**Background**
Schools and university labs teach robotics and machine vision on desktops. They order from a catalogue, want a machine that works out of the box, and repair it themselves. They need a self-balancing, wheel-legged desktop robot with a screen, a camera, speech in and out, and wireless programming.

**Goals**
- Drive at 1 m/s or more on a desk or a smooth floor.
- Raise and lower its body by at least 30 mm, and lean 15° sideways for a few seconds as a gesture.
- Carry 100 g of pupils' additions on top.
- Run for one hour of mixed use per charge.
- When switched off, come to rest without landing on screen or camera.
- Let a teacher exchange a damaged leg with a screwdriver.

**Constraints**
- 3,000 robots a year. Factory cost aim: 180 dollars without the computer.
- At most 160 mm long, 130 mm wide and 180 mm tall in any stance, and 650 g.
- The teaching software runs on a Raspberry Pi Compute Module 5: 55 x 40 mm, four holes on 48 x 33 mm, two 100-way connectors, 4 W in use and 8 W at most. Its memory card must be exchangeable from outside.
- Charging by USB-C.
- Indoor use, in rooms up to 30 °C.
- Handling by children: 16 N squeezing the wheels together, 16 N lifting at any edge that invites a finger, and 40 N on the front in a fall.
- The maker is a plastics and light-metal shop that also assembles electronics. It doesn't work fibre composites, and it buys its motors and gear drives. Assembly is by hand.

---

**A leg with one motor that keeps the wheel under the body**

The robot balances on two wheels, so the axle has to stay under the centre of mass while the body rises 30 mm. The simplest leg, one rigid arm, does this badly. Hung straight down from a hip 60 mm above the axle, it must swing 60° to take in 30 mm, and it carries the wheel 52 mm fore or aft. Laid nearly level it would keep the wheel in place, but the hip would then have to sit at axle height, 60 mm ahead of the axle or behind it, outside a compact body. Two driven joints per leg would solve that, but they need four servos, and the cost aim speaks against the second pair. I take one servo per leg and let a four-bar do the rest.

The bars are a 52 mm thigh, a shank with 52.5 mm from knee to axle and 13 mm from knee to rear knee, and a 48.5 mm rocker back to the body. Over 21.5° of hip travel the axle moves 33 mm vertically, and at both ends it is only about 1 mm from its fore-and-aft place at mid stance.

That travel also gives the hip torque. 33.3 mm over 0.375 rad is a lever of 89 mm. I estimate 340 g riding on the hips, so each holds 1.67 N x 0.089 m = 0.15 N m. The 100 g on top makes it 0.19 N m, and 0.20 N m in the crouch, where the lever grows to about 94 mm. A metal-geared bus servo with 0.22 N m lasting and 0.44 N m stall fits, and at 12 x 23 x 25 mm two of them stand back to back in the body.

Leaning is harder on it. At 15° the body's weight, about 100 mm up, moves 27 mm toward the low wheel, out of a half track of 43 mm. The low hip then carries 81% and needs 0.24 N m. That is above the lasting torque and below stall, so the controller may hold it only for seconds. About 10° is the limit for a longer hold, unloaded. The 100 g on top raises the weight to about 110 mm, so at 15° the low hip carries 84% and needs about 0.84 x 4.32 x 0.094 = 0.34 N m.

Thigh and rocker are flat, so one blank serves both sides. Squeezing the wheels with 16 N puts 16 x 52.5 = 0.84 N m on the knee. Beside the thigh's 6 mm bearing bore, 4 mm of width is left, 3.04 mm thick: 6.2 mm³, so 135 MPa if the thigh takes it all. ABS of that thickness would break, and carbon plate isn't ours to cut. Laser-cut 6061-T6 yields at about 240 MPa.

The passive pivots are slotted shoulder screws in threaded steel bushes. The links run on the 4.95 mm shoulder in bought plastic bushes, with 0.2 mm of end float.

**Wheels that reverse without backlash**

Balancing reverses the wheel torque constantly. A small geared motor would rattle through its backlash each time, so I choose a direct-drive outer-rotor motor, size 4012, inside each 64 mm wheel. At 450 rpm it rolls at 1.5 m/s. At 0.1 N m peak, two wheels push with 0.2 / 0.032 = 6.2 N, more than the robot's weight of 5.4 N. The two 5 x 10 x 4 bearings straddle the tyre's middle, so the wheel's weight doesn't overhang them.

The shank is an ABS moulding whose cup holds motor and driver board together. With the driver there, only three thin wires cross the moving leg. They hang in a slack bow and enter the body through a grommet, with a cable tie behind it. The silicone tyre is stretched over a bead on the moulded rim, and four soft yellow plugs close the rim's screw wells.

**One metal section for heat, battery and legs**

The compute module gives off 4 W. Through a 1.4 mm ABS wall, over a 16 mm square, that would take 4 x 0.0014 / (0.2 x 0.000256) = 109 K. A plastic chassis is out. The frame is a 57 mm length of our own 6063 extrusion. The processor presses on its front wall through a thermal pad, which costs about 3 K, and there is no fan. Thick spots for the screws, battery stops and the groove for the back cover are all in the section, so the machining that remains is sawing, one milled window, drilling and tapping.

Two 18500 cells lie across the frame: 7.4 V x 1.4 Ah = 10.4 Wh, against a mean draw of 10 W. 18650 cells would run longer, but they are 15 mm longer and would bring the width from 115.4 to 130.4 mm, over the limit. Foam bands keep the cells off the warm metal. Two rows of vents in the bent back cover let air through.

Laser-cut 5052 side plates close the ends and carry the legs. White ABS panels cover them and reach forward as skid arms. The motion board stands on posts above the deck, under a frosted polycarbonate cover, which lets its lights through.

The head is two ABS shells around module, board, display and camera. The front shell's ports and key slits all start at the seam, so its mould needs no slides. At 3,000 a year moulding pays, though handed panels and shanks make it thirteen moulds.

**Building it, and taking a leg off**

Each leg is built complete on its side plate: motor into shank, wheel onto motor, links onto their pivots, thigh onto the servo horn, cap on last. The battery slides into the frame, then each plate goes on over two spring pins with two screws, and the panel follows with three. Next come back cover, motion board and head. The motion board's leads plug in from above before the top cover closes. For a repair, the top cover, back cover and panel come off, the leads are unplugged, and the leg leaves with its plate.

**Against the brief**

- Speed: met on the motor's rating, 1.5 m/s.
- Body travel: met, 33 mm.
- Lean of 15°: geometry met, 86 x tan 15° = 23 mm of the 33 mm travel; torque met, 0.34 N m of 0.44; heating of the hip to be tested.
- 100 g on top: torque not shown, as 0.20 N m of the lasting 0.22 rests on an estimated weight, and the riding parts must be weighed; balance to be tested. The top plate has no fixing points of its own, so additions must be taped on.
- One hour: to be tested; the calculation leaves only 4% in hand. The 10 W must be itemised before release, and cut if worn cells fall short.
- Switched off: met by geometry. There are no brakes, so the legs can fold until the motor cup lands in a saddle of the side plate. The robot tips onto its skids or its shank tails, by about 30° when folded and 55° if the servos' friction keeps it standing, with the head clear of the desk either way.
- Leg exchange: met, with a screwdriver.
- Size: met, at most 145 mm long in the crouch, 115.4 mm wide over the wheel plugs (about 127 mm in a 15° lean), and 158 mm tall standing.
- Mass: met, 554 g.
- Module and card: met, with holes on 48 x 33 mm, two 100-way sockets and a card slot in the head's side. Display, camera, speaker and antenna are drawn too; the USB-C socket, charger and microphones aren't in the model yet and must be added.
- 30 °C rooms: to be tested. The cells share a metal box with the computer's heat, so the controller throttles the head at 50 °C of the pack and shuts down at 55 °C. How warm the frame gets, also at 8 W, must be worked out first.
- 16 N across the wheels: to be tested. If the whole moment crosses the ABS beside the knee's bush, it sees about 40 MPa, which is its limit; the steel bush and washer must share it. Their share has to be calculated, or the 3.6 mm of ABS thickened. The hip also has no bearing but the servo's own, whose side load its maker must confirm.
- 16 N at the rear wing: about 12 MPa at its root by calculation; the whole cover and the robot's other edges to be tested.
- 40 N on a skid: to be tested, after a sum for the arm's root and lower screw.
- Cost: not costed; quotes must be totalled against the 180 dollars. One servo per leg and links common to both sides serve it.

design.py (build123d, millimetres) builds the pieces and their assembly, and ends with product, the parts list, where each made piece names the folder of its shop programs. Its other words: bodies: what moves as one, the first standing still; joins: how the copies of a body hold; joints: a tree, each at 0 in the pose drawn; loops: pins that close a linkage; rolls: how it runs on the floor; cables: drawn only; order: each copy with the way it comes from, and how far; show: about six seconds of the product at work; along: threaded on before the wire is fixed; in_place: wound, tied or threaded where it sits; yearly: how many are made in a year; spec: the ratings, loads, sizes and flows of such a product; drives: what moves each axis; balances: it walks, flies, swims or balances. Part 1 of 3:

FILE: design.py
"""A self-balancing, wheel-legged desktop robot."""

import math

from build123d import *


# x is the robot's left, the display faces -y, and the axle lies at y = 0. Sizes in x are those of the left side.
# An outline is a list of corners (u, v, radius), counter-clockwise.
DRAFT, SHUT_OFF = 1, 3.5
WALL, INNER_EDGE, BOSS_D = 1.4, 0.5, 5
PRESS, SOFT_PRESS, GLUE_GAP = 0.06, 0.25, 0.1  # on the diameter: a knurled bush in plastic, a soft plug, a cemented peg
M2, M2_PITCH, M2_TAP_DRILL, M2_CLEAR, M2_WELL, M2_SINK, BOARD_HOLE = 2, 0.4, 1.6, 2.3, 4.4, 3.9, 2.2
M25, M25_CLEAR, M25_SINK = 2.5, 2.8, 4.9
SPACER, SPACER_HOLE = (2.25, 4.35, 2.8, 0.8), 3  # bore, outside, spigot and its length of a solder-on spacer WA-SMST, and its hole in the board

# Leg: a four-bar of body, thigh, shank and rocker that keeps the axle on a plumb line
TYRE_R = 32
AXLE, HIP, ROCKER_PIVOT = (0, TYRE_R), (4, 92), (24, 108.5)
THIGH_L, SHANK_L, STUB_L, ROCKER_L = 52, 52.5, 13, 48.5
STAND, CROUCH = -12, 9.5  # hip angles for 158 and 125 mm of height
FOLD_STOP, SADDLE_ANGLES = 9.9, (124, 108)  # just past the crouch the motor cup lands in a saddle of the side plate, and the wheel stays free
LINK_X, LINK_T, EYE_R = 33.5, 3.04, 5  # stock sheet
THIGH_HUB_R, THIGH_EDGE, THIGH_HUB_LEAVE, THIGH_EYE_LEAVE = 10.6, -2.8, 327, -125  # the lower edge, and the angles at which it leaves hub and eye
THIGH_SLOT, THIGH_SLOT_ANGLE = (8.6, 2.6), 33
THIGH_SLOTS = [(28 + 6.6 * k, 2.7 - 0.65 * k) for k in range(3)]
ROCKER_W, ROCKER_LEAVE, ROCKER_SLOT, ROCKER_SLOT_PITCH = 4, 25, (10, 1.4), 12.8
CAP_D, CAP_H, CAP_WALL, CAP_ANGLE, CAP_NOTCH = 22, 3, 1.2, 25, (82, 0.7)
HOOK, HOOK_R, HOOK_BARB, HOOK_SLOT = (3.1, 1.15), 9, 0.4, (5.4, 2.2)  # two hooks hold the cap in slots of the thigh
BAR, BAR_SHIFT = (18.4, 4.8, 2), 1.2
BAR_PEG_D, BAR_PEG_PITCH = 2, 9

# Passive pivots: the ground shoulder of a slotted screw clamps a steel washer on a threaded bush. The link runs on the shoulder in a flanged plain bearing,
# which keeps it square, and floats between washer and head on two thrust faces, which back the bearing up under the leg's side load.
PLAIN_BEARING = (5, 6, 3.5, 10, 0.5)  # bore, outside, length, flange, its thickness
THRUST_WASHER, PIVOT_WASHER = (5.1, 9.5, 0.6), (3.2, 9, 0.8)  # bore, outside, thickness
PIVOT_HEAD_D, PIVOT_HEAD_H, PIVOT_SLOT, PIVOT_SLOT_ANGLES = 9, 1.5, (0.6, 0.8), (70, 125, 0)
JOURNAL_D, PIVOT_FLOAT, PIVOT_SHANK_L, PIVOT_PITCH = 4.95, 0.2, 5, 0.5
BUSH_D, BUSH_FLANGE_D, BUSH_FLANGE_T = 6, 7.4, 0.8

# Hip servo and its horn
SERVO, SERVO_NOSE = (12, 23, 25), 6
SERVO_SCREW_R, SERVO_BOSS_D, SPLINE_D, SPLINE_TEETH = 10, 8, 4.9, 25
HORN_D, HORN_T, HORN_SCREW_R, HORN_PILOT_D = 15, 2.6, 5.5, 6

# Shank, with u from the axle toward the rear knee and heights from the inboard face of the motor cup
CUP_X, CUP_R, CUP_H, CUP_FLOOR, CUP_EDGE = 27.3, 24.7, 9.7, 1.9, 1.1
SHANK_H, SHANK_RAMP = 5.3, (28, 40)
SHANK_ARM = [(25.3, -8.6, 9), (61, -8.3, 2), (71.4, -24, 1.8), (75.2, -21.2, 1.8), (69.5, 5.2, 5), (25.3, 9, 9)]
SHANK_POCKET, SHANK_POCKET_FLOOR = [(23, -9.8, 0.4), (28, -6.4, 3), (33, -6.2, 1), (33, 6, 1), (28, 6.6, 3), (23, 10, 0.4), (25.2, 4, 5), (25.2, -4, 5)], 3.2
SHANK_GROOVE, SHANK_GROOVE_DEPTH, SHANK_GROOVES = (14, 2.2), 2, [(39, -3.2), (39, 2.6)]
CUP_BLEND_ANGLE = 42
LEAD_WINDOW, LEAD_WINDOW_R = (5, 5.5), 17
MOTOR_SCREW_R, MOTOR_SCREW_ANGLE = 11, 60
CUP_WALL, MOTOR_BOSS_D, POTTING_H = 1.6, 5.4, 3
DRIVER_X, DRIVER_D, DRIVER_T = 31.3, 43, 1  # the driver board is screwed to the motor, and goes into the cup with it

# Hub motor 4012, direct drive
BASE_X, BASE_D, BASE_T, BASE_SPIGOT, BASE_RECESS = 34.8, 28, 4.5, (16.5, 1), (13, 5.1)
STATOR_X, STATOR_D, STATOR_BORE, STATOR_L, STATOR_TEETH, WINDING = 41.2, 34, 13, 6, 12, 1.2
YOKE_R, TOOTH_R, TOOTH, COIL, SHOE_T, SLOT_MOUTH, STATOR_TURN = 8.6, 12.2, (8.4, 2.2), (6.2, 4.4), 1.2, 1.6, 15
ROTOR_X, ROTOR_D, ROTOR_BORE, ROTOR_POLES, POLE_GAP, AIR_GAP = 40.2, 40, 38, 14, 1.2, 0.4
WHEEL_BEARING = (5, 10, 4, 11.6, 0.8)  # MF105ZZ
BASE_END_X, HUB_X, HUB_T, HUB_FLANGE_T, HUB_BOSS_D = 48.2, 49.8, 3, 1.4, 6.4
SHAFT_X, SHAFT_D, HUB_BORE, SHAFT_PRESS_D, END_PLAY = 34.7, 4.98, 4.5, 4.54, 0.1
SHAFT_HEAD_D, SHAFT_SHOULDER = 7.6, (6.2, 0.6)  # the head holds the wheel on; its shoulder meets the inner ring only
MAGNET, MAGNET_X = (6, 2.5), 34.2  # centred in a pocket of the head

# Wheel
TYRE_X, TYRE_W, TYRE_BORE_R, TYRE_STRETCH = 35.4, 15.2, 26.8, 0.55
TREAD_W, TREAD_DEPTH, TREAD_COUNT, TREAD_GROOVE, TREAD_SWEEP, TREAD_CROWN, TREAD_DRAFT = 10, 0.5, 40, 2, 2.6, 0.5, 25
RIM_X, RIM_FLANGE_R, RIM_FACE_R, RIM_FACE_X, RIM_WALL, RIM_DISH_R = 34.6, 28.3, 25.6, 56, 1.6, 13
LOBE, LOBE_R, LOBE_X, LOBE_DRAFT, LOBE_EDGE = (15.8, 8.6), 12.7, 57.6, 10, 1
STUD_D, STUD_R, STUD_ANGLE = 5.6, 16.3, 47
STUD_H = 1.7  # the studs are soft plugs over the wheel's screws
WHEEL_BOSS_D, RIM_BEAD = 6.4, 0.6

# Frame: an aluminium section between two side plates, closed by the back cover
FRAME_X, PLATE_T, FRONT_Y, BACK_Y, DECK_Z, FRAME_TOP_Z = 28.5, 1.9, -27.5, 24.5, 118, 122.8
PORTS = [(-12.6, 115.3), (15, 107.8), (-20.6, 74.3)]  # screws of the side panels
PORT_DEPTH, POST_DEPTH, BACK_DEPTH, RIB_T, RIB_W = 8.5, 6.5, 5.8, 4.2, 4.8
PLATE_SCREWS, PLATE_SCREW_DEPTH = [(-23.6, 78.7), (-7.6, 115.3)], 5.2  # the side plate's own screws, flush under the panel
PLATE_PINS, PANEL_PEGS, PANEL_PEG = [(-17.3, 115.3), (21.6, 115.3)], [(-16, 121), (28, 121)], (2, 1.6)  # locate plate and panel
PIN_D, PIN_L, PIN_WALL, PIN_SLOT, PIN_CHAMFER, PIN_DEPTH, PIN_CLEAR = 1.5, 8, 0.3, 0.18, 0.35, 6.3, 1.7  # spring pin ISO 8752
DECK_WINDOW, DECK_WINDOW_R, DECK_WINDOW_Y = (51, 15), 3.5, 6
PLATE = [(FRONT_Y, 126.4, 3), (FRONT_Y, 78, 4), (-22.5, 70.8, 2), (-3, 77.8, 3), (8, 77.8, 3), (23, 93, 3),
         (23, 100, 1), (32, 100, 3), (32, 126.4, 1.5)]
BACK_T, BACK_R, BACK_W, BACK_TOP_Z = 1.52, 1.6, 56.4, 126.2
BACK_KNEES, BACK_LIP_Y = [(BACK_Y, 94.5), (8.5, 79.2)], -1.4
BACK_SCREW_X, BACK_SCREW_Z, BACK_PLAY = 9, 115.3, 0.25
VENT, VENT_PITCH, VENT_COUNT, VENT_Z = (9, 2.4), 4, 9, 106  # air comes in through the slope, passes pack and servos, and leaves through the upright wall
GROMMET, GROMMET_X, GROMMET_NECK = (3, 5, 8, 1.5, 1.5), 22.7, 4  # bore, hole, flange, its thickness, panel
TIE, TIE_HEAD, TIE_BUNDLE = (2.5, 1), (5, 4.7, 3.6), 3
CELL_D, CELL_PITCH, PACK_L, PACK_Y, PACK_Z = 19, 18.6, 52, -12.7, 93.4  # two 18500 cells in their sleeve
FOAM, FOAM_Z = (32, 14, 5.5), 97.5  # squeezed to 3.9, it presses the pack toward two stops of the frame
BAND, BAND_X = (8, 1), 21  # two turns of foam tape, squeezed to 0.7, keep the cells off the warm metal
END_PAD = (14, 28, 3.5)  # squeezed to 2.5 between pack and side plate

# Side panel with its skid arm, in y and z; each corner has the width of the bevel on the side that follows it
PANEL = [(-22.6, 126.4, 4, 2.2), (-22.6, 82, 9, 2.2), (-68.6, 53.8, 2.2, 0.8), (-64.6, 48.9, 2, 1.2), (-14, 72.2, 8, 1),
         (-7.2, 114, 4, 0.5), (32.6, 114, 1.5, 0.8), (32.6, 126.4, 1.5, 4)]
PANEL_H, PANEL_BEVEL_H, PANEL_ROUND, SKID_H, SKID_SLOPE_Z = 7.3, 3.6, 0.3, 5.9, (78, 98)
PANEL_STEP, PANEL_STEP_H = [(-11, 104.4, 0.5), (18.3, 104.4, 3), (18.3, 117, 0.5), (-11, 117, 0.5)], 3.4
PANEL_TAB = [(-27, 107, 2), (-27, 97.6, 2), (-18.6, 94, 0.5), (-18.6, 110.6, 0.5)]
PANEL_TAB_SECTIONS = [(0, 0), (2.2, 0.05), (3.4, [0.9, 0.6, 0.1, 0.6]), (6.9, [6.6, 2.2, 0.2, 2.2])]  # height, and how far each side is drawn in
PANEL_POCKETS = [[(-7, 105.8, 0.5), (11, 105.8, 0.5), (11, 113.6, 0.5), (-6, 113.6, 0.5)],
                 [(-25.6, 106, 0.8), (-25.6, 98.6, 0.8), (-20, 96.2, 0.5), (-20, 108.4, 0.5)]]  # under the step and the tab
PANEL_SEATS = (5.9, 2.6, 4.5)  # heights under the three screw heads
TYRE_RELIEF = (28.5, 2.8, 38)  # a cone from this radius and height, at this angle, clears the tyre by 1 mm in the crouch

# Top cover over the motion board
BOARD_POST_X, BOARD_POST_Y = 17.6, (-17.3, 21.5)
BOARD_X, BOARD_Y, BOARD_T, LOW_POST, HIGH_POST = 27.8, (-22, 24.2), 1.6, 5, 10
LEAD_NOTCH_X, LEAD_NOTCH_Y = 20.5, {1: (-14, 16.5), -1: (0, 17)}  # the leads come up beside the board, and are plugged in from above
COVER_X, COVER_Y, COVER_Z, COVER_H, COVER_WALL = 31.6, (-25, 26.5), 126.6, 10.2, 1.5
FIN_X, FIN_T, FIN_Y, FIN_H = 34, 2.6, (-23.8, 33.6), 11.9
SPINE_X, SPINE_Y, SPINE_H = 14.5, -27.2, 11.8
WING_X, WING_Y, WING_H, WING_T = 13.6, (16, 41), 13.2, 2.4
TOP_PLATE, TOP_PLATE_Y, TOP_SCREW_PITCH, TOP_RING = (23.5, 25, 1.5), 2.5, (17, 18.5), (4.6, 0.25)
TOP_SPIGOT, TOP_BOSS_H, TOP_PILOT_D = (4.4, 0.5), 5.5, 1.7
HEAD_LEAD_X, HEAD_LEAD_NOTCH = 23.6, (8, 3.2)
USB_X, SWITCH_X, USB_PLUG = -7, 7, (13, 6.8)  # room for the body of a USB-C plug
REAR_PORTS = [(USB_X, *USB_PLUG), (SWITCH_X, 10, 5)]
STANDOFF_STUD = 4

# Head, about the middle of its seam: X to the left, Y up, Z forward
HEAD_W, HEAD_H, HEAD_R, HEAD_Z, HEAD_FRONT, HEAD_REAR = 60.8, 45.2, 3.8, 103.8, 10.6, 6.7
HUMP_W, HUMP_TOP, HUMP_FRONT, HUMP_FLARE = 23.6, 32.2, 5.8, 5
LENS_D, LENS_Y, CAMERA = 7.6, 26.8, (7.8, 4)
HUMP_SCREW, EAR, EAR_D, EAR_FRONT, EAR_REAR = (9.7, 24.6), (30, -23.6), 6, 4.5, 3.8
HEAD_WELL_D, HEAD_CLEAR_D, HEAD_PILOT_D, HEAD_BOSS_D, HEAD_SEAT = 3.5, 1.9, 1.3, 4.4, 2.6  # for 1.7 mm tapping screws
KEY_Y, KEY_W, KEY_L, KEY_SLIT, KEY_PROUD = 13.5, 4.8, 8, 0.8, 0.6
KEY_T, KEY_PAD, KEY_GAP = 1.1, 0.1, 0.15  # the tongue, the pad behind its button, and the way to the switch: 20 MPa at 0.35 of stroke
KEY_SWITCH_Y, PLUNGER_ROOM = 11.7, (0.8, 3, 1.2)  # clear of the module's spacers; the rear shell is relieved at each plunger
SOCKET_X, SOCKET_Y, SOCKET = 19, 19.75, (6, 4.25, 2.9)
PLUG, PLUG_DEPTH, SOCKET_EAR = (5, 5, 2.8), 3, 7.8  # the ear of the board carries the socket's two solder tabs
GRIP = 0.04  # of a socket's friction lock or spring contacts on its plug or card
POWER_PADS, POWER_NOTCH = (-17.7, 13.4), (3, 1)  # the head's own supply lead is soldered in, and gripped where it leaves the shell
LIP, LIP_INSET, LIP_X = (5, 0.9), 1.95, (4, -24.5)
CARD_Y, CARD_SLOT, CARD_LEAD_IN, NAIL_SCOOP = -2, (12, 1.6), 0.6, (6, 2.5)
CARD, CARD_RIDGE, CARD_SOCKET, CARD_SOCKET_X, CARD_Z = (15, 11, 0.7), (1, 1), (11.4, 12, 1.4), -21.8, 0.4  # microSD, in a push-pull socket
WINDOW, WINDOW_R, TAPE_T, LEDGE_T = (58.2, 42.6, 1), 2.6, 0.3, 1.2
DISPLAY, PICTURE, PICTURE_X = (51.8, 36.2, 2.2), (43.6, 31.6), -1  # 2.0 inch panel, and the clear field of the window
HEAD_BOARD, HEAD_BOARD_Z, BOARD_EAR_Y = (57.6, 39.8, 1), 0.4, 22.4
MODULE, MODULE_HOLES, MODULE_GAP, MODULE_ROWS = (55, 40, 1.2), (48, 33), 3, 34  # Raspberry Pi CM5
MODULE_CHIPS = [(-17, 0, 10, 14.5), (18, 5, 11, 13), (17, -8, 6, 6)]  # memory, radio and power
MODULE_PLUG, MODULE_SOCKET, MODULE_PLUG_X = (21.5, 1.9), (22.6, 3, 2.2), -2.5  # Hirose DF40, 100 ways, off the middle as on the module
MODULE_RIBS, MODULE_PLAY = (15, 7.5), 0.15  # ribs of the rear shell along the top and at the sides, which guide the module in
SHELL_FIXING_X, SHELL_PAD, SHELL_PEG = 10, (5.6, 0.4), (2, 2.5)  # two screws and two pegs hold the rear shell on the frame
ANTENNA, ANTENNA_Y = (14, 6, 0.2), 26.5  # in the hump, clear of the frame
ANTENNA_PLUG, ANTENNA_PLUG_AT, ANTENNA_WINDOW = (3, 2.5), (19, 13.5), (7.4, 4.4)  # U.FL as mated, and its room in the rear shell
PROCESSOR, HEAT_PAD_T = (17, 2.1), 1
SPEAKER, SPEAKER_AT, SOUND_SLOT_X, HEAD_USB_X = (20, 14, 3.5), (-10, -12.7), (-19.4, -14, -10, -6), 16


def polar(r, angle, about=(0, 0)):
    return (about[0] + r * math.cos(math.radians(angle)), about[1] + r * math.sin(math.radians(angle)))


def heading(a, b):
    return math.degrees(math.atan2(b[1] - a[1], b[0] - a[0]))


def elbow(a, to_a, b, to_b):
    """The joint of two links from a and b, left of the line between them."""
    span = math.dist(a, b)
    return polar(to_a, heading(a, b) + math.degrees(math.acos((to_a**2 + span**2 - to_b**2) / (2 * to_a * span))), a)


KNEE = elbow(HIP, THIGH_L, AXLE, SHANK_L)
REAR_KNEE = elbow(ROCKER_PIVOT, ROCKER_L, KNEE, STUB_L)
THIGH_ANGLE, ROCKER_ANGLE, SHANK_ANGLE = heading(HIP, KNEE), heading(ROCKER_PIVOT, REAR_KNEE), heading(AXLE, REAR_KNEE)
SHANK_EYES = [polar(math.dist(AXLE, p), heading(AXLE, p) - SHANK_ANGLE) for p in (KNEE, REAR_KNEE)]
PANEL_X, CAP_X, JOURNAL_X = FRAME_X + PLATE_T, LINK_X + LINK_T, LINK_X - PLAIN_BEARING[4] - PIVOT_FLOAT / 2
JOURNAL_L, NOSE_X = PLAIN_BEARING[4] + LINK_T + THRUST_WASHER[2] + PIVOT_FLOAT, JOURNAL_X - PIVOT_WASHER[2]
BUSH_L, BUSH_HOLE_D, PLATE_SEAT_D = NOSE_X - FRAME_X, BUSH_D - PRESS, BUSH_D - 0.03
LINK_SEAT_D, PIVOT_THREAD_Z = PLAIN_BEARING[1] - 0.03, -1.5 * PIVOT_PITCH
INNER_BEARING_X = BASE_X - BASE_SPIGOT[1] + BASE_RECESS[1] + 1 - WHEEL_BEARING[4]
HUB_BOSS_X, HUB_FACE_X = BASE_END_X + WHEEL_BEARING[4], HUB_X + HUB_T
STUD_X, WHEEL_SEAT_X, FLANGE_X = LOBE_X - STUD_H, HUB_FACE_X + 1.5, TYRE_X + TYRE_W
BOARD_Z = DECK_Z + LOW_POST
POST_TOP_Z = BOARD_Z + BOARD_T + HIGH_POST
POSTS = [(side * BOARD_POST_X, y) for side in (1, -1) for y in BOARD_POST_Y]
HEAD_SCREWS = [(side * x, y) for x, y in (HUMP_SCREW, EAR) for side in (1, -1)]
MODULE_SCREWS = [(i * MODULE_HOLES[0] / 2, j * MODULE_HOLES[1] / 2) for i in (1, -1) for j in (1, -1)]
SHELL_SCREWS, SHELL_PEGS = ([(way * j * SHELL_FIXING_X, j * MODULE_HOLES[1] / 2) for j in (1, -1)] for way in (-1, 1))
MODULE_Z = HEAD_BOARD_Z - MODULE_GAP - MODULE[2]
HEAD_BOARD_FACE, TAPE_Z = HEAD_BOARD_Z + HEAD_BOARD[2], HEAD_FRONT - WINDOW[2] - TAPE_T
UP, DOWN = (Align.CENTER, Align.CENTER, Align.MIN), (Align.CENTER, Align.CENTER, Align.MAX)


def axle_at(hip):
    """Where the four-bar puts the axle at a hip angle."""
    knee = polar(THIGH_L, THIGH_ANGLE + hip, HIP)
    turn = heading(knee, elbow(ROCKER_PIVOT, ROCKER_L, knee, STUB_L)) - heading(KNEE, REAR_KNEE)
    return polar(SHANK_L, heading(KNEE, AXLE) + turn, knee)


def lean(height, angle=DRAFT):
    return abs(height) * math.tan(math.radians(angle))


def oblong(w, h, r, x=0, y=0):
    return [(x + i * w / 2, y + j * h / 2, r) for i, j in ((-1, -1), (1, -1), (1, 1), (-1, 1))]


def between(x, ys, r):
    return oblong(2 * x, ys[1] - ys[0], r, 0, sum(ys) / 2)


def wrapped(r, start, end, count=3):
    """The corners that make an outline follow a circle about the origin from one angle to another."""
    step = (end - start) / count
    return [(*polar(r / math.cos(math.radians(step / 2)), start + step * (k + 0.5)), r) for k in range(count)]


def outline(corners, z=0, inset=0):
    """A sketch at height z with rounded corners, its sides moved inward by inset: one number, or one for each side."""
    count = len(corners)
    insets = inset if isinstance(inset, list) else [inset] * count
    points = [Vector(c[0], c[1], z) for c in corners]
    ways = [(points[(k + 1) % count] - p).normalized() for k, p in enumerate(points)]
    bends = []
    for k, point in enumerate(points):
        before, after = ways[k - 1], ways[k]
        turn = math.atan2(before.cross(after).Z, before.dot(after))
        point += (after * insets[k - 1] - before * insets[k]) / math.sin(turn)
        r = corners[k][2] and max(corners[k][2] - math.copysign(1, turn) * (insets[k - 1] + insets[k]) / 2, 0.3)
        reach, bulge = r * math.tan(abs(turn) / 2), r / math.cos(turn / 2) - r
        bends.append((point - before * reach, point + (after - before).normalized() * bulge, point + after * reach))
    edges = []
    for (start, middle, end), following in zip(bends, bends[1:] + bends[:1]):
        if (end - start).length > 1e-5:
            edges.append(Edge.make_three_point_arc(start, middle, end))
        if (following[0] - end).length > 1e-5:
            edges.append(Edge.make_line(end, following[0]))
    return Face(Wire(edges))


def drafted(corners, z0, z1, inset=0, edge=0, angle=DRAFT):
    """The sections of a wall that leans inward from z0 to z1, and ends in a bevel of that width."""
    top = inset + lean(z1 - z0, angle)
    if not edge:
        return [outline(corners, z0, inset), outline(corners, z1, top)]
    return [outline(corners, z0, inset), outline(corners, z1 - math.copysign(edge, z1 - z0), top), outline(corners, z1, top + edge)]


def post(d, z0, z1, at=(0, 0), angle=DRAFT):
    """The sections of a round boss or cored hole, d across at z1 and wider toward z0."""
    return [Face(Wire.make_circle(r, Plane((*at, z)))) for z, r in ((z0, d / 2 + lean(z1 - z0, angle)), (z1, d / 2))]


def half_section(points):
    """A sketch to revolve about Z, from (radius, z) or (radius, z, fillet)."""
    return Plane.XZ * outline([(*p, 0)[:3] for p in points])


def ring(bore, outside, z0, z1):
    return half_section([(bore / 2, z0), (outside / 2, z0), (outside / 2, z1), (bore / 2, z1)])


def peg(d, length, at, z=0):
    """The section and the axis of a peg with a lead-in, which points down from height z."""
    return Pos(*at, z) * half_section([(0, -length), (d / 2 - 0.25, -length), (d / 2, 0.4 - length), (d / 2, 0), (0, 0)]), Axis((*at, 0), (0, 0, 1))


# ---------------------------------------------------------------- head

HEAD_OUTLINE = oblong(HEAD_W, HEAD_H, HEAD_R)
HUMP_OUTLINE = [(HUMP_W / 2 + 0.6, HEAD_H / 2, HUMP_FLARE), (HUMP_W / 2, HUMP_TOP, 3), (-HUMP_W / 2, HUMP_TOP, 3), (-HUMP_W / 2 - 0.6, HEAD_H / 2, HUMP_FLARE)]
SEAM_OUTLINE = HEAD_OUTLINE[:3] + HUMP_OUTLINE + HEAD_OUTLINE[3:]
KEYS = [(i * (HEAD_W - WALL) / 2, j * KEY_Y) for i in (1, -1) for j in (1, -1)]
LEDGE_Z, PICTURE_OUTLINE, KEY_X = TAPE_Z - LEDGE_T, oblong(*PICTURE, 0, PICTURE_X), HEAD_W / 2 - KEY_T - KEY_PAD
REAR_NOTCHES = [((-HEAD_W / 2, CARD_Y), (4, *CARD_SLOT)), ((-HEAD_W / 2, CARD_Y), (4, *NAIL_SCOOP)), ((HEAD_USB_X, -HEAD_H / 2), (USB_PLUG[0], 4, 0.4)),
                ((POWER_PADS[0], HEAD_H / 2), (POWER_NOTCH[0], 4, POWER_NOTCH[1])), *[((i * (HEAD_W / 2 - WALL), j * KEY_SWITCH_Y), PLUNGER_ROOM) for i in (1, -1) for j in (1, -1)]]
REAR_WINDOWS = [oblong(PROCESSOR[0] + 2, PROCESSOR[0] + 2, 1), oblong(*ANTENNA_WINDOW, 1.5, ANTENNA_PLUG_AT[0] - ANTENNA_PLUG[0] / 2, ANTENNA_PLUG_AT[1])]


def key_slit(x, y):
    """The section of a slit through the side wall; its end is round, so that the tongue doesn't crack there."""
    foot, tip = KEY_SLIT / 2, KEY_SLIT / 2 - lean(KEY_L, 0.6)
    corners = [(y - foot, 0, 0), (y + foot, 0, 0), (y + tip, KEY_L, 0.3), (y - tip, KEY_L, 0.3)]
    return Plane.YZ.offset(x) * outline(corners)


KEY_SLITS = [key_slit(x, y + side * (KEY_W + KEY_SLIT) / 2) for x, y in KEYS for side in (1, -1)]


def head_notches():
    """The mouths of the two top sockets and the card, and in the bottom wall the ports of speaker, microphones and USB-C."""
    mouths = [(oblong(width, 5, 0, side * SOCKET_X, HEAD_H / 2), HEAD_BOARD_FACE + height + 0.1) for side in (1, -1) for width, height in ((SOCKET[0] + 0.6, SOCKET[2]), (SOCKET_EAR + 0.4, 0.2))]
    ports = [(oblong(width, 5, 0, x, -HEAD_H / 2), height) for x, width, height in [*((x, 1.8, 5) for x in SOUND_SLOT_X), (HEAD_USB_X, USB_PLUG[0], USB_PLUG[1] - 0.4)]]
    card = (oblong(4, CARD_SLOT[0], 0, -HEAD_W / 2, CARD_Y), CARD_LEAD_IN)
    return [drafted(corners, 0, height) for corners, height in (*mouths, *ports, card)]


def make_head_front():
    with BuildPart() as shell:
        loft(drafted(SEAM_OUTLINE, 0, HUMP_FRONT - 1), ruled=True)
        loft(drafted(HEAD_OUTLINE, HUMP_FRONT - 1, HEAD_FRONT, lean(HUMP_FRONT - 1)), ruled=True)
        brow = [(-20, HEAD_H / 2 - 3, 0), (20, HEAD_H / 2 - 3, 0), (20, HEAD_H / 2, 0), *HUMP_OUTLINE, (-20, HEAD_H / 2, 0)]
        loft([outline(brow, HUMP_FRONT - 1, lean(HUMP_FRONT - 1)), outline(brow, HUMP_FRONT, 0.9)], ruled=True)
        for at in HEAD_SCREWS[2:]:
            loft(post(EAR_D, 0, EAR_FRONT, at))
        loft(drafted(SEAM_OUTLINE, 0, HUMP_FRONT - WALL, WALL), ruled=True, mode=Mode.SUBTRACT)
        loft(drafted(HEAD_OUTLINE, HUMP_FRONT - WALL, LEDGE_Z, WALL + lean(HUMP_FRONT - WALL), INNER_EDGE), ruled=True, mode=Mode.SUBTRACT)
        for at in HEAD_SCREWS[:2]:
            loft(post(HEAD_WELL_D + 1.7, HUMP_FRONT - WALL + 0.2, 0, at))
        # rebate for the window, and the opening for the display behind it
        extrude(outline(oblong(WINDOW[0] + 0.2, WINDOW[1] + 0.2, WINDOW_R + 0.1), TAPE_Z), 2, mode=Mode.SUBTRACT)
        extrude(outline(oblong(DISPLAY[0] + 0.4, DISPLAY[1] + 0.4, 0.5), LEDGE_Z), 2, mode=Mode.SUBTRACT)
        with Locations((0, LENS_Y)):
            Cylinder(LENS_D / 2 + 0.1, HUMP_FRONT, align=UP, mode=Mode.SUBTRACT)
        for at in HEAD_SCREWS:
            loft(post(HEAD_WELL_D, HUMP_FRONT + 0.1, HEAD_SEAT, at), mode=Mode.SUBTRACT)
        with Locations(*HEAD_SCREWS):
            Cylinder(HEAD_CLEAR_D / 2, HEAD_SEAT, align=UP, mode=Mode.SUBTRACT)
        for notch in head_notches():
            loft(notch, ruled=True, mode=Mode.SUBTRACT)
        # each key is a thinned tongue of the side wall with a round button
        for slit in KEY_SLITS:
            extrude(slit, WALL, both=True, mode=Mode.SUBTRACT)
        for x, y in KEYS:
            loft(drafted(oblong(1, KEY_W + KEY_SLIT, 0, math.copysign(HEAD_W / 2 - KEY_T - 0.5, x), y), 0, KEY_L - 0.1), ruled=True, mode=Mode.SUBTRACT)
        with Locations(*[Plane((math.copysign(KEY_X, x), y, 0), z_dir=(x, 0, 0)) for x, y in KEYS]):
            Cone(KEY_W / 2 - 0.05, KEY_W / 2 - 0.3, KEY_PAD + KEY_T + KEY_PROUD, align=UP)
    return shell.part


def make_head_rear():
    floor = WALL - HEAD_REAR
    with BuildPart() as shell:
        loft(drafted(SEAM_OUTLINE, 0, -HEAD_REAR, edge=0.7), ruled=True)
        for at in HEAD_SCREWS[2:]:
            loft(post(EAR_D - 1.2, 0, -EAR_REAR, at))
        loft(drafted(SEAM_OUTLINE, 0, floor, WALL, INNER_EDGE), ruled=True, mode=Mode.SUBTRACT)
        for at in HEAD_SCREWS[:2]:
            loft(post(HEAD_BOSS_D, floor, 0, at))
        for at in MODULE_SCREWS:
            loft(post(BOSS_D, floor, MODULE_Z, at))
        # lips that enter the front shell
        for x in LIP_X:
            lip = oblong(*LIP, 0, x, LIP_INSET - HEAD_H / 2)
            extrude(outline(lip), 1.2)
            loft(drafted(oblong(LIP[0] + 0.4, LIP[1] + 0.4, 0, x, LIP_INSET - HEAD_H / 2 - 0.1), floor, 0), ruled=True)
        for side in (1, -1):
            for rib in (oblong(1.2, 1.8, 0, side * MODULE_RIBS[0], MODULE[1] / 2 + MODULE_PLAY + 0.9), oblong(2.1, 1.2, 0, side * (MODULE[0] / 2 + MODULE_PLAY + 1.05), MODULE_RIBS[1])):
                loft(drafted(rib, floor, MODULE_Z + MODULE[2] + 0.4, edge=0.3), ruled=True)
        for at in SHELL_SCREWS:
            loft(post(SHELL_PAD[0], floor, floor + SHELL_PAD[1], at))
        with Locations(*[(*at, floor + SHELL_PAD[1]) for at in SHELL_SCREWS]):
            CounterSinkHole(M2_CLEAR / 2, M2_SINK / 2, WALL + SHELL_PAD[1], counter_sink_angle=90)
        for at in SHELL_PEGS:
            revolve(*peg(*SHELL_PEG, at, -HEAD_REAR))
        with Locations(*HEAD_SCREWS[:2]):
            Cylinder(HEAD_PILOT_D / 2, -floor, align=DOWN, mode=Mode.SUBTRACT)
        with Locations(*HEAD_SCREWS[2:]):
            Cylinder(HEAD_PILOT_D / 2, EAR_REAR, align=DOWN, mode=Mode.SUBTRACT)
        with Locations(*MODULE_SCREWS):
            Cylinder(M2_CLEAR / 2, HEAD_REAR, align=DOWN, mode=Mode.SUBTRACT)
        for window in REAR_WINDOWS:  # for the processor, whose heat goes to the frame, and for the antenna's plug
            extrude(outline(window, -HEAD_REAR), WALL, mode=Mode.SUBTRACT)
        with Locations(*KEYS):
            Cylinder(KEY_W / 2 + 0.3, 2 * WALL, rotation=(0, 90, 0), mode=Mode.SUBTRACT)
        for at, size in REAR_NOTCHES:
            with Locations(at):
                Box(*size, align=DOWN, mode=Mode.SUBTRACT)
    return shell.part


def make_window():
    with BuildPart() as window:
        extrude(outline(oblong(*WINDOW[:2], WINDOW_R)), WINDOW[2])
    return window.part


def make_window_tape():
    with BuildPart() as tape:
        extrude(outline(oblong(*WINDOW[:2], WINDOW_R)), TAPE_T)
        extrude(outline(PICTURE_OUTLINE), TAPE_T, mode=Mode.SUBTRACT)
    return tape.part


def make_display():
    with BuildPart() as panel:
        Box(*DISPLAY, align=DOWN)
    return panel.part


def make_camera():
    with BuildPart() as camera:
        Box(CAMERA[0], CAMERA[0] - 0.2, CAMERA[1], align=DOWN)
        revolve(half_section([(0, 0), (LENS_D / 2, 0), (LENS_D / 2, WALL + 0.6, 0.3), (2.2, WALL + 0.6), (1.2, WALL), (0, WALL + 0.2)]))
    return camera.part


def make_head_board():
    w, h, t = HEAD_BOARD
    corners, half = oblong(w, h, 2), SOCKET_EAR / 2
    ears = [corner for x in (SOCKET_X, -SOCKET_X) for corner in ((x + half, h / 2, 1), (x + half, BOARD_EAR_Y, 0.5), (x - half, BOARD_EAR_Y, 0.5), (x - half, h / 2, 1))]
    with BuildPart() as board:
        extrude(outline(corners[:3] + ears + corners[3:]), t)
        with Locations(*MODULE_SCREWS):
            Hole(SPACER_HOLE / 2)
    return board.part


def make_compute_module():
    w, h, t = MODULE
    with BuildPart() as module:
        extrude(outline(oblong(w, h, 3)), t)
        with Locations(*MODULE_SCREWS):
            Hole(2.7 / 2)
        Box(PROCESSOR[0], *PROCESSOR, align=DOWN)
        for x, y, length, width in MODULE_CHIPS:
            with Locations((x, y)):
                Box(length, width, 1.1, align=DOWN)
        with Locations(ANTENNA_PLUG_AT):
            Cylinder(ANTENNA_PLUG[0] / 2, ANTENNA_PLUG[1], align=DOWN)
        with Locations((MODULE_PLUG_X, 0, t)), GridLocations(0, MODULE_ROWS, 1, 2):
            Box(*MODULE_PLUG, MODULE_GAP - MODULE_SOCKET[2], align=UP)
    return module.part


def make_module_socket():
    with BuildPart() as socket:
        Box(*MODULE_SOCKET, align=UP)
    return socket.part


def make_heat_pad():
    with BuildPart() as pad:
        extrude(outline(oblong(PROCESSOR[0] - 1, PROCESSOR[0] - 1, 1)), HEAT_PAD_T)
    return pad.part


def make_antenna():
    with BuildPart() as antenna:
        extrude(outline(oblong(*ANTENNA[:2], 1)), ANTENNA[2])
    return antenna.part


def make_speaker():
    with BuildPart() as speaker:
        extrude(outline(oblong(*SPEAKER[:2], 1.5)), SPEAKER[2])
        extrude(outline(oblong(*SPEAKER[:2], 1.5), SPEAKER[2] - 0.4, 1.2), 0.4, mode=Mode.SUBTRACT)
    return speaker.part


def make_head_socket():
    with BuildPart() as socket:
        Box(*SOCKET, align=UP)
        with Locations((0, SOCKET[1] / 2, 0.6)):
            Box(PLUG[0] - GRIP, 2 * PLUG_DEPTH, PLUG[2] - 1, align=UP, mode=Mode.SUBTRACT)
    return socket.part


def make_head_plug():
    width, length, height = PLUG
    with BuildPart() as plug:
        with Locations((0, -PLUG_DEPTH / 2, 0.6)):
            Box(width, PLUG_DEPTH, height - 1, align=UP)
        with Locations((0, (length - PLUG_DEPTH) / 2, 0.1)):
            Box(width + 1, length - PLUG_DEPTH, height, align=UP)
    return plug.part


def make_card_socket():
    with BuildPart() as socket:
        Box(*CARD_SOCKET, align=UP)
        with Locations((-CARD_Z, 0, CARD_Z)):
            Box(CARD_SOCKET[0], CARD[1] + 0.1, CARD[2] - GRIP, align=UP, mode=Mode.SUBTRACT)
    return socket.part


def make_card():
    length, width, t = CARD
    with BuildPart() as card:
        extrude(outline(oblong(length, width, 0.8, -length / 2)), t)
        extrude(outline(oblong(CARD_RIDGE[0], width - 2, 0.3, CARD_RIDGE[0] / 2 - length)), CARD_RIDGE[1])
    return card.part


# ---------------------------------------------------------------- body

def frame_section():
    """Front wall with two tapped ribs, deck with its screw ports and a stop for the pack, and the belly with two more ports, a second stop and a groove for the back cover. Its inside is."""
    inner, rib, under = FRONT_Y + WALL, FRONT_Y + RIB_T, DECK_Z - WALL
    low, lip = HEAD_Z - MODULE_HOLES[1] / 2, BACK_LIP_Y + 2
    floor, roof = BACK_KNEES[1][1] - BACK_T - BACK_PLAY, BACK_KNEES[1][1] + BACK_PLAY
    return [
        (FRONT_Y, FRAME_TOP_Z, 0.5), (FRONT_Y, 82, 5), (-22.6, 71.6, 2.5), (-18, 71.6, 2), (-16.4, 72.5, 2), (-8.4, 72.5, 3), (-3, floor - 1.2, 1),
        (lip, floor - 1.2, 0.4), (lip, floor, 0.4), (BACK_LIP_Y - 0.4, floor, 0.3), (BACK_LIP_Y - 0.4, roof, 0.3),
        (lip, roof, 0.4), (lip, roof + 1.1, 0.4), (-3.2, roof + 1.1, 0.4), (-3.2, 78.7, 1), (-9, 73.9, 2), (rib, 73.9, 10.6), (rib, low + RIB_W / 2, 0.5), (inner, low + RIB_W / 2, 0.5),
        (inner, under, 1), (-19.8, under, 0.5), (-19.8, 112.9, 1), (-8.5, 112.9, 1.5), (-4.8, 109.2, 0.4), (-4.8, under, 0.5),
        (18.8, under, 0.5), (18.8, 112.8, 0.5), (16, 110.3, 0.5), (12.5, 110.3, 2), (12.5, 105.3, 2), (17.5, 105.3, 2), (17.5, 109.4, 0.5), (20.7, 112.6, 0.5),
        (BACK_Y, 112.6, 0.5), (BACK_Y, DECK_Z, 0.5), (rib, DECK_Z, 0.5), (rib, FRAME_TOP_Z, 0.5)]


def make_frame():
    with BuildPart() as frame:
        extrude(Plane.YZ * outline(frame_section()), FRAME_X, both=True)
        extrude(outline(oblong(*DECK_WINDOW, DECK_WINDOW_R, 0, DECK_WINDOW_Y), DECK_Z), -WALL, mode=Mode.SUBTRACT)
        for side in (1, -1):
            on_end = lambda places: Locations(*[Plane((side * FRAME_X, y, z), z_dir=(side, 0, 0)) for y, z in places])
            for places, depth in ((PORTS, PORT_DEPTH), (PLATE_SCREWS, PLATE_SCREW_DEPTH)):
                with on_end(places):
                    Cylinder(M2 / 2, depth, align=DOWN, mode=Mode.SUBTRACT)
                    Cylinder(M2_TAP_DRILL / 2, depth + 1.5, align=DOWN, mode=Mode.SUBTRACT)
            with on_end(PLATE_PINS):
                Cylinder(PIN_D / 2, PIN_DEPTH + 0.5, align=DOWN, mode=Mode.SUBTRACT)
        with Locations(*[(x, y, DECK_Z) for x, y in POSTS]):
            Cylinder(M2 / 2, POST_DEPTH, align=DOWN, mode=Mode.SUBTRACT)
        for places, d in ((MODULE_SCREWS + SHELL_SCREWS, M2), (SHELL_PEGS, BOARD_HOLE)):
            with Locations(*[Plane((x, FRONT_Y, HEAD_Z + y), z_dir=(0, -1, 0)) for x, y in places]):
                Cylinder(d / 2, RIB_T, align=DOWN, mode=Mode.SUBTRACT)
        with Locations(*[Plane((side * BACK_SCREW_X, BACK_Y, BACK_SCREW_Z), z_dir=(0, 1, 0)) for side in (1, -1)]):
            Cylinder(M2 / 2, BACK_DEPTH, align=DOWN, mode=Mode.SUBTRACT)
    return frame.part


SERVO_SCREWS = [(HIP[0], HIP[1] + way * SERVO_SCREW_R) for way in (1, -1)]


def saddle():
    """The corners of the side plate's edge where the motor cup lands."""
    centre, (start, end) = axle_at(FOLD_STOP), SADDLE_ANGLES
    horns = [(*polar(1.5, angle + way * 90, polar(CUP_R, angle, centre)), 1.5) for angle, way in ((start, 1), (end, -1))]
    return [horns[0], *[(centre[0] + y, centre[1] + z, r) for y, z, r in wrapped(CUP_R, start, end, 1)], horns[1]]


PLATE_OUTLINE = PLATE[:3] + saddle() + PLATE[3:]


def make_left_plate():
    with BuildPart() as plate:
        extrude(outline(PLATE_OUTLINE), PLATE_T)
        with Locations(*PORTS, *SERVO_SCREWS, *PANEL_PEGS):
            Hole(M2_CLEAR / 2)
        with Locations(*[(*at, PLATE_T) for at in PLATE_SCREWS]):
            CounterSinkHole(M2_CLEAR / 2, M2_SINK / 2, counter_sink_angle=90)
        with Locations(*PLATE_PINS):
            Hole(PIN_CLEAR / 2)
        with Locations(HIP):
            Hole(SERVO_BOSS_D / 2 + 0.1)
        with Locations(ROCKER_PIVOT):
            Hole(PLATE_SEAT_D / 2)
    return plate.part


def make_right_plate():
    with BuildPart() as plate:
        add(mirror(make_left_plate(), Plane.XY, mode=Mode.PRIVATE))
    return plate.part


def make_spring_pin():
    with BuildPart() as pin:
        Cylinder(PIN_D / 2, PIN_L, align=UP)
        chamfer(pin.edges().filter_by(GeomType.CIRCLE), PIN_CHAMFER, PIN_WALL / 2)
        Hole(PIN_D / 2 - PIN_WALL)
        with Locations((0, -PIN_D / 2)):
            Box(PIN_SLOT, PIN_D, PIN_L, align=UP, mode=Mode.SUBTRACT)
    return pin.part


# room for the flanges of the rockers' bushes, the charging socket and the power switch
BACK_NOTCHES = [*[oblong(2.4, BUSH_FLANGE_D + 2, 0.8, side * BACK_W / 2, ROCKER_PIVOT[1]) for side in (1, -1)], *[oblong(w, h, 0.8, x, BACK_TOP_Z) for x, w, h in REAR_PORTS]]
SLOPE_MIDDLE, SLOPE_ANGLE = [sum(v) / 2 for v in zip(*BACK_KNEES)], heading(*BACK_KNEES[::-1])
SLOPE = Plane((0, *SLOPE_MIDDLE), x_dir=(1, 0, 0), z_dir=(0, *polar(1, SLOPE_ANGLE - 90)))


def keyhole(side):
    """The seat of a grommet, and the neck through which it comes in with its lead."""
    with BuildSketch() as hole:
        with Locations((side * GROMMET_X, 0)):
            Circle(GROMMET[1] / 2)
        with Locations((side * BACK_W / 2, 0)):
            Rectangle(BACK_W - 2 * GROMMET_X, GROMMET_NECK)
    return hole.sketch


def vents():
    with BuildSketch() as row:
        with GridLocations(VENT_PITCH, 0, VENT_COUNT, 1):
            SlotOverall(*VENT, rotation=90)
    return row.sketch


SLOPE_HOLES, WALL_VENTS = [keyhole(1), keyhole(-1), vents()], Pos(0, VENT_Z) * vents()


def make_back_cover():
    (y0, z0), (y1, z1) = BACK_KNEES
    band = [(BACK_LIP_Y, z1, 0), (BACK_LIP_Y, z1 - 9, 0), (y0 + 9, z1 - 9, 0), (y0 + 9, BACK_TOP_Z, 0), (y0, BACK_TOP_Z, 0), (y0, z0, BACK_R), (y1, z1, BACK_R)]
    with BuildPart() as cover:
        extrude(Plane.YZ * outline(band), BACK_W / 2, both=True)
        extrude(Plane.YZ * outline(band, 0, [-1, -1, -1, -1, BACK_T, BACK_T, BACK_T]), BACK_W, both=True, mode=Mode.SUBTRACT)
        with Locations(*[Plane((side * BACK_SCREW_X, y0, BACK_SCREW_Z), z_dir=(0, 1, 0)) for side in (1, -1)]):
            Cylinder(M2_CLEAR / 2, BACK_T, align=UP, mode=Mode.SUBTRACT)
        for hole in SLOPE_HOLES:
            extrude(SLOPE * hole, BACK_T, mode=Mode.SUBTRACT)
        extrude(Plane.XZ.offset(-y0) * WALL_VENTS, -BACK_T, mode=Mode.SUBTRACT)
        for notch in BACK_NOTCHES:
            extrude(Plane.XZ.offset(-y0) * outline(notch), -BACK_T, mode=Mode.SUBTRACT)
    return cover.part


def make_grommet():
    bore, hole, flange, lip, panel = GROMMET
    side = [(flange / 2, lip, 0.6), (flange / 2, 0, 0.6), (hole / 2, 0), (hole / 2, -panel), (flange / 2, -panel, 0.6), (flange / 2, -panel - lip, 0.6)]
    with BuildPart() as grommet:
        revolve(half_section([(bore / 2, -panel - lip, 0.3), *side[::-1], (bore / 2, lip, 0.3)]))
    return grommet.part


def make_cable_tie():
    (width, t), r = TIE, TIE_BUNDLE / 2
    with BuildPart() as tie:
        with Locations((-r - t / 2, 0, -r - TIE_HEAD[2] / 2)):
            Box(*TIE_HEAD)
            fillet(tie.edges().filter_by(Axis.Z), TIE_HEAD[0] / 5)
            fillet(tie.faces().sort_by(Axis.Z)[0].edges(), t / 3)
            Box(2 * t, width + 0.6, TIE_HEAD[2], mode=Mode.SUBTRACT)
            Box(t, width, TIE_HEAD[2])
        with BuildSketch(Plane.XZ):
            for size, mode in ((r + t, Mode.ADD), (r, Mode.SUBTRACT)):
                Circle(size, mode=mode)
                Rectangle(size, size, align=Align.MAX, mode=mode)
        extrude(amount=width / 2, both=True)
    return tie.part


def tyre_relief(wall):
    r, height, angle = TYRE_RELIEF
    low = height - wall / math.cos(math.radians(angle))
    return Pos(*axle_at(CROUCH)) * half_section([(0, low), (r, low), polar(9, angle, (r, low)), (0, 12)]), Axis((*axle_at(CROUCH), 0), (0, 0, 1))


def skid_cut(drop):
    """What is taken off a side panel's face, so that the skid arm clears the tyre."""
    low, high = SKID_SLOPE_Z
    return Plane.YZ * outline([(40, SKID_H - drop, 0), (low, SKID_H - drop, 0), (high, PANEL_H - drop, 0), (high, 12, 0), (40, 12, 0)])


def panel_room(wall):
    bevels = [max(c[3] + wall / 2, wall + lean(PANEL_H)) for c in PANEL]
    with BuildPart() as room:
        loft([outline(PANEL, 0, wall), outline(PANEL, PANEL_BEVEL_H - wall / 2, wall + lean(PANEL_BEVEL_H)), outline(PANEL, PANEL_H - wall, bevels)], ruled=True)
        extrude(skid_cut(wall), 80, both=True, mode=Mode.SUBTRACT)
        revolve(*tyre_relief(wall), mode=Mode.SUBTRACT)
    return room.part

def make_left_panel():
    with BuildPart() as panel:
        loft(drafted(PANEL, 0, PANEL_BEVEL_H), ruled=True)
        loft([outline(PANEL, z, [max(share * c[3], lean(z)) for c in PANEL]) for z, share in ((PANEL_BEVEL_H, 0), ((PANEL_BEVEL_H + PANEL_H) / 2, PANEL_ROUND), (PANEL_H, 1))])
        extrude(skid_cut(0), 80, both=True, mode=Mode.SUBTRACT)
        revolve(*tyre_relief(0), mode=Mode.SUBTRACT)
        loft(drafted(PANEL_STEP, 0, PANEL_STEP_H), ruled=True)
        loft([outline(PANEL_TAB, z, inset) for z, inset in PANEL_TAB_SECTIONS], ruled=True)
        add(panel_room(WALL), mode=Mode.SUBTRACT)
        for pocket in PANEL_POCKETS:
            loft(drafted(pocket, 0, PANEL_STEP_H - WALL), ruled=True, mode=Mode.SUBTRACT)
        for at, top in ((PORTS[0], PANEL_H - 1), (PORTS[2], SKID_H - 1)):
            loft(post(M2_WELL + 1, top, 0, at))
        for at in PANEL_PEGS:
            loft(post(PANEL_PEG[0], PANEL_H - 1, 0, at))
            revolve(*peg(*PANEL_PEG, at))
        for at, seat in zip(PORTS, PANEL_SEATS):
            loft(post(M2_WELL, seat + 2.5, seat, at), mode=Mode.SUBTRACT)
            loft(post(M2_CLEAR, seat, 0, at), mode=Mode.SUBTRACT)
    return panel.part


def make_right_panel():
    with BuildPart() as panel:
        add(mirror(make_left_panel(), Plane.XY, mode=Mode.PRIVATE))
    return panel.part


COVER_OUTLINE, SPINE_OUTLINE = between(COVER_X, COVER_Y, 2), between(SPINE_X, (SPINE_Y, COVER_Y[1] - 0.3), 2)
TOP_SCREWS = [(i * TOP_SCREW_PITCH[0] / 2, TOP_PLATE_Y + j * TOP_SCREW_PITCH[1] / 2) for i in (1, -1) for j in (1, -1)]
COVER_ROOM = between(FIN_X - FIN_T - 0.4, (COVER_Y[0] + COVER_WALL, COVER_Y[1] - COVER_WALL), 2.5)
WING_ROOT = WING_H - WING_T


def wing_foot(low_y, high_y):
    """The sections of the wall that carries the wing, out to the given y at its foot and at its top."""
    return [outline(between(WING_X + lean(WING_ROOT - z, SHUT_OFF), (COVER_Y[1] - 1, y), 0), z) for z, y in ((0, low_y), (WING_ROOT, high_y))]


def cover_notches():
    """The ways of the head's two leads, and the ports of the charging socket and the power switch."""
    leads = [(oblong(HEAD_LEAD_NOTCH[0], 5, 0, side * HEAD_LEAD_X, COVER_Y[0]), HEAD_LEAD_NOTCH[1]) for side in (1, -1)]
    ports = [(oblong(w, 5, 0, x, COVER_Y[1]), h / 2) for x, w, h in REAR_PORTS]
    return [drafted(corners, 0, height, -lean(height, SHUT_OFF), angle=SHUT_OFF) for corners, height in leads + ports]


def make_top_cover():
    with BuildPart() as cover:
        loft(drafted(COVER_OUTLINE, 0, COVER_H, edge=0.5), ruled=True)
        loft(drafted(SPINE_OUTLINE, 0, SPINE_H, edge=1), ruled=True)
        for side in (1, -1):
            loft(drafted(oblong(FIN_T + 0.4, FIN_Y[1] - FIN_Y[0], 0.9, side * (FIN_X - FIN_T / 2 - 0.2), sum(FIN_Y) / 2), 0, FIN_H, edge=0.5), ruled=True)
        # the wing rises from the spine and overhangs the back
        with BuildPart(mode=Mode.ADD):
            loft(drafted(between(WING_X, (WING_Y[0] - 4, WING_Y[1]), 3), WING_ROOT, WING_H, edge=0.5), ruled=True)
            extrude(Plane.YZ * outline([(WING_Y[0] - 5, SPINE_H - 0.6, 0), (WING_Y[1] - 6, WING_H + 0.1, 0), (WING_Y[0] - 5, WING_H + 0.1, 0)]), 20, both=True, mode=Mode.SUBTRACT)
        loft(wing_foot(COVER_Y[1], COVER_Y[1] + lean(WING_ROOT, SHUT_OFF)), ruled=True)
        loft(drafted(COVER_ROOM, 0, COVER_H - COVER_WALL, edge=INNER_EDGE), ruled=True, mode=Mode.SUBTRACT)
        loft(drafted(SPINE_OUTLINE, 0, SPINE_H - COVER_WALL, COVER_WALL), ruled=True, mode=Mode.SUBTRACT)
        for at in POSTS:
            loft(post(BOSS_D, COVER_H - 1, POST_TOP_Z - COVER_Z, at))
        with Locations(*[(*at, COVER_H) for at in POSTS]):
            CounterSinkHole(M2_CLEAR / 2, M2_SINK / 2, counter_sink_angle=90)
        for at in TOP_SCREWS:
            loft(post(BOSS_D, SPINE_H - 1, SPINE_H - TOP_BOSS_H, at))
        with Locations(*[(*at, SPINE_H) for at in TOP_SCREWS]):
            CounterBoreHole(TOP_PILOT_D / 2, TOP_SPIGOT[0] / 2 + 0.1, TOP_SPIGOT[1], TOP_BOSS_H)
        for notch in cover_notches():
            loft(notch, ruled=True, mode=Mode.SUBTRACT)
    return cover.part


def make_top_plate():
    w, h, t = TOP_PLATE
    with BuildPart() as plate:
        loft(drafted(oblong(w, h, 2.5, 0, TOP_PLATE_Y), 0, t, edge=0.5), ruled=True)
        for at in TOP_SCREWS:
            revolve(*peg(*TOP_SPIGOT, at))
        with Locations(*[(*at, t) for at in TOP_SCREWS]):
            Hole(TOP_RING[0] / 2, TOP_RING[1])
        with Locations(*[(*at, t - TOP_RING[1]) for at in TOP_SCREWS]):
            CounterSinkHole(M2_CLEAR / 2, M2_SINK / 2, counter_sink_angle=90)
    return plate.part


def make_motion_board():
    corners = between(BOARD_X, BOARD_Y, 2)
    left, right = ([(side * x, y, r) for x, y, r in ((BOARD_X, low, 0.5), (LEAD_NOTCH_X, low, 1), (LEAD_NOTCH_X, high, 1), (BOARD_X, high, 0.5))] for side, (low, high) in LEAD_NOTCH_Y.items())
    with BuildPart() as board:
        extrude(outline(corners[:2] + left + corners[2:] + right[::-1]), BOARD_T)
        with Locations(*POSTS):
            Hole(BOARD_HOLE / 2)
    return board.part


def make_battery():
    with BuildPart() as pack:
        with BuildSketch(Plane.YZ):
            SlotCenterToCenter(CELL_PITCH, CELL_D, rotation=90)
        extrude(amount=PACK_L / 2, both=True)
        fillet(pack.faces().filter_by(Axis.X).edges(), 1)
    return pack.part


def make_pack_band():
    with BuildPart() as band:
        with BuildSketch(Plane.YZ):
            SlotCenterToCenter(CELL_PITCH, CELL_D + 2 * BAND[1], rotation=90)
            SlotCenterToCenter(CELL_PITCH, CELL_D, rotation=90, mode=Mode.SUBTRACT)
        extrude(amount=BAND[0] / 2, both=True)
    return band.part


def make_foam_pad():
    with BuildPart() as pad:
        extrude(outline(oblong(*FOAM[:2], 2)), FOAM[2])
    return pad.part


def make_end_pad():
    with BuildPart() as pad:
        extrude(outline(oblong(*END_PAD[:2], 4)), END_PAD[2])
    return pad.part


# ---------------------------------------------------------------- hip and leg

def spline(z):
    return outline([(*polar(SPLINE_D / 2 - 0.25 * (k % 2), k * 180 / SPLINE_TEETH), 0) for k in range(2 * SPLINE_TEETH)], z)


def make_servo_case():
    w, h, depth = SERVO
    with BuildPart() as case:
        extrude(outline(oblong(w, h, 1.2, 0, h / 2 - SERVO_NOSE)), -depth)
        extrude(outline(oblong(5.6, 10, 2, 0, 2.5 - SERVO_SCREW_R)), -4)
        Cylinder(SERVO_BOSS_D / 2, PLATE_T, align=UP)
        Cylinder(SPLINE_D / 2 + 0.08, 12, mode=Mode.SUBTRACT)
        with GridLocations(0, 2 * SERVO_SCREW_R, 1, 2):
            Cylinder(M2 / 2, 4, align=DOWN, mode=Mode.SUBTRACT)
    return case.part


SPLINE_Z = (LINK_X - HORN_T - FRAME_X, LINK_X - FRAME_X - 0.6)


def make_servo_output():
    with BuildPart() as output:
        with Locations((0, 0, SPLINE_Z[0])):
            Cylinder(SPLINE_D / 2 + 0.05, SPLINE_Z[0] + 5.9, align=DOWN)
        extrude(spline(SPLINE_Z[0]), SPLINE_Z[1] - SPLINE_Z[0])
        with Locations((0, 0, SPLINE_Z[1])):
            Hole(M2 / 2, 5)
    return output.part


def make_servo_horn():
    with BuildPart() as horn:
        Cylinder(HORN_D / 2, HORN_T, align=UP)
        Cylinder(HORN_PILOT_D / 2 - 0.02, HORN_T + 0.8, align=UP)
        extrude(spline(0), SPLINE_Z[1] - SPLINE_Z[0], mode=Mode.SUBTRACT)
        Hole(M2_CLEAR / 2)
        with PolarLocations(HORN_SCREW_R, 4, 45):
            Hole(M2 / 2)
    return horn.part


def thigh_outline():
    slope = math.degrees(math.asin((THIGH_HUB_R - EYE_R) / THIGH_L))
    eye = [(THIGH_L + x, y, r) for x, y, r in wrapped(EYE_R, THIGH_EYE_LEAVE, 90 - slope)]
    hub = wrapped(THIGH_HUB_R, 90 - slope, THIGH_HUB_LEAVE, 4)
    into = lambda centre, r, angle: (centre + (r - THIGH_EDGE * math.sin(math.radians(angle))) / math.cos(math.radians(angle)), THIGH_EDGE, 2)
    return [*hub, into(0, THIGH_HUB_R, THIGH_HUB_LEAVE), into(THIGH_L, EYE_R, THIGH_EYE_LEAVE), *eye]


HORN_SCREWS = [polar(HORN_SCREW_R, CAP_ANGLE + 45 + 90 * k) for k in range(4)]


def make_thigh():
    with BuildPart() as thigh:
        extrude(outline(thigh_outline()), LINK_T)
        with BuildSketch():
            with Locations(*THIGH_SLOTS):
                SlotOverall(*THIGH_SLOT, rotation=THIGH_SLOT_ANGLE)
            with PolarLocations(HOOK_R - HOOK_SLOT[1] / 2, 2, CAP_ANGLE + 90):
                SlotOverall(*HOOK_SLOT, rotation=90)
        extrude(amount=LINK_T, mode=Mode.SUBTRACT)
        Hole(HORN_PILOT_D / 2)
        with Locations(*HORN_SCREWS):
            Hole(M2_CLEAR / 2)
        with Locations((THIGH_L, 0)):
            Hole(LINK_SEAT_D / 2)
    return thigh.part


def rocker_outline():
    edge, leave = EYE_R - ROCKER_W, ROCKER_LEAVE
    root = (EYE_R + edge * math.sin(math.radians(leave))) / math.cos(math.radians(leave))
    upper = [*wrapped(EYE_R, 90, 360 - leave), (root, edge, 1.5)]
    return upper + [(ROCKER_L - x, y, r) for x, y, r in reversed(upper)]


ROCKER_SLOTS = [(ROCKER_L / 2 + k * ROCKER_SLOT_PITCH, EYE_R - ROCKER_W / 2) for k in (-1, 0, 1)]


def make_rocker():
    with BuildPart() as rocker:
        extrude(outline(rocker_outline()), LINK_T)
        with BuildSketch():
            with Locations(*ROCKER_SLOTS):
                SlotOverall(*ROCKER_SLOT)
        extrude(amount=LINK_T, mode=Mode.SUBTRACT)
        with Locations((0, 0), (ROCKER_L, 0)):
            Hole(LINK_SEAT_D / 2)
    return rocker.part


BAR_PEGS = [(BAR_SHIFT + way * BAR_PEG_PITCH / 2, 0) for way in (1, -1)]


def make_hip_cap():
    r, roof = CAP_D / 2, CAP_H - CAP_WALL
    with BuildPart() as cap:
        revolve(half_section([(r - 1.7, 0), (r, 0), (r - lean(CAP_H), CAP_H, 0.6), (0, CAP_H), (0, roof), (r - 1.75, roof, INNER_EDGE)]))
        revolve(Rot(0, 0, -CAP_NOTCH[0] / 2) * ring(CAP_D - 2 * CAP_NOTCH[1], CAP_D + 1, 0, CAP_H), revolution_arc=CAP_NOTCH[0], mode=Mode.SUBTRACT)  # set back over the thigh
        # the skirt is open in front of each hook, for the mould's slide and for a blade that prises the cap off
        with GridLocations(0, CAP_D, 1, 2):
            Box(HOOK[0] + 1.2, 2 * (r - HOOK_R + HOOK[1]), roof, align=UP, mode=Mode.SUBTRACT)
        barb = [(HOOK_R - 0.3, -LINK_T - 1, 0), (HOOK_R - 0.15, -LINK_T - 1, 0), (HOOK_R + HOOK_BARB - 0.05, -LINK_T - 0.25, 0), (HOOK_R - 0.3, 0.2 - LINK_T, 0)]
        for turn in (Rot(0, 0, 0), Rot(0, 0, 180)):
            loft([turn * s for s in drafted(oblong(*HOOK, 0, 0, HOOK_R - HOOK[1] / 2), roof, -LINK_T - 1)], ruled=True)
            extrude(turn * (Plane.YZ * outline(barb)), HOOK[0] / 2 - 0.15, both=True)
        with Locations(*BAR_PEGS):
            Hole(BAR_PEG_D / 2)
    return cap.part


def make_cap_bar():
    length, width, height = BAR
    with BuildPart() as bar:
        loft(drafted(oblong(length, width, 0.7, BAR_SHIFT), 0, height, edge=0.3), ruled=True)
        for at in BAR_PEGS:
            revolve(*peg(BAR_PEG_D - GLUE_GAP, CAP_WALL + 0.6, at))
    return bar.part


SHANK_OUTLINE = wrapped(CUP_R, CUP_BLEND_ANGLE, 360 - CUP_BLEND_ANGLE, 4) + [
    ((CUP_R - abs(v) * math.sin(math.radians(CUP_BLEND_ANGLE))) / math.cos(math.radians(CUP_BLEND_ANGLE)), v, r) if k in (0, len(SHANK_ARM) - 1) else (u, v, r)
    for k, (u, v, r) in enumerate(SHANK_ARM)]
MOTOR_SCREWS = [polar(MOTOR_SCREW_R, MOTOR_SCREW_ANGLE + 120 * k) for k in range(3)]
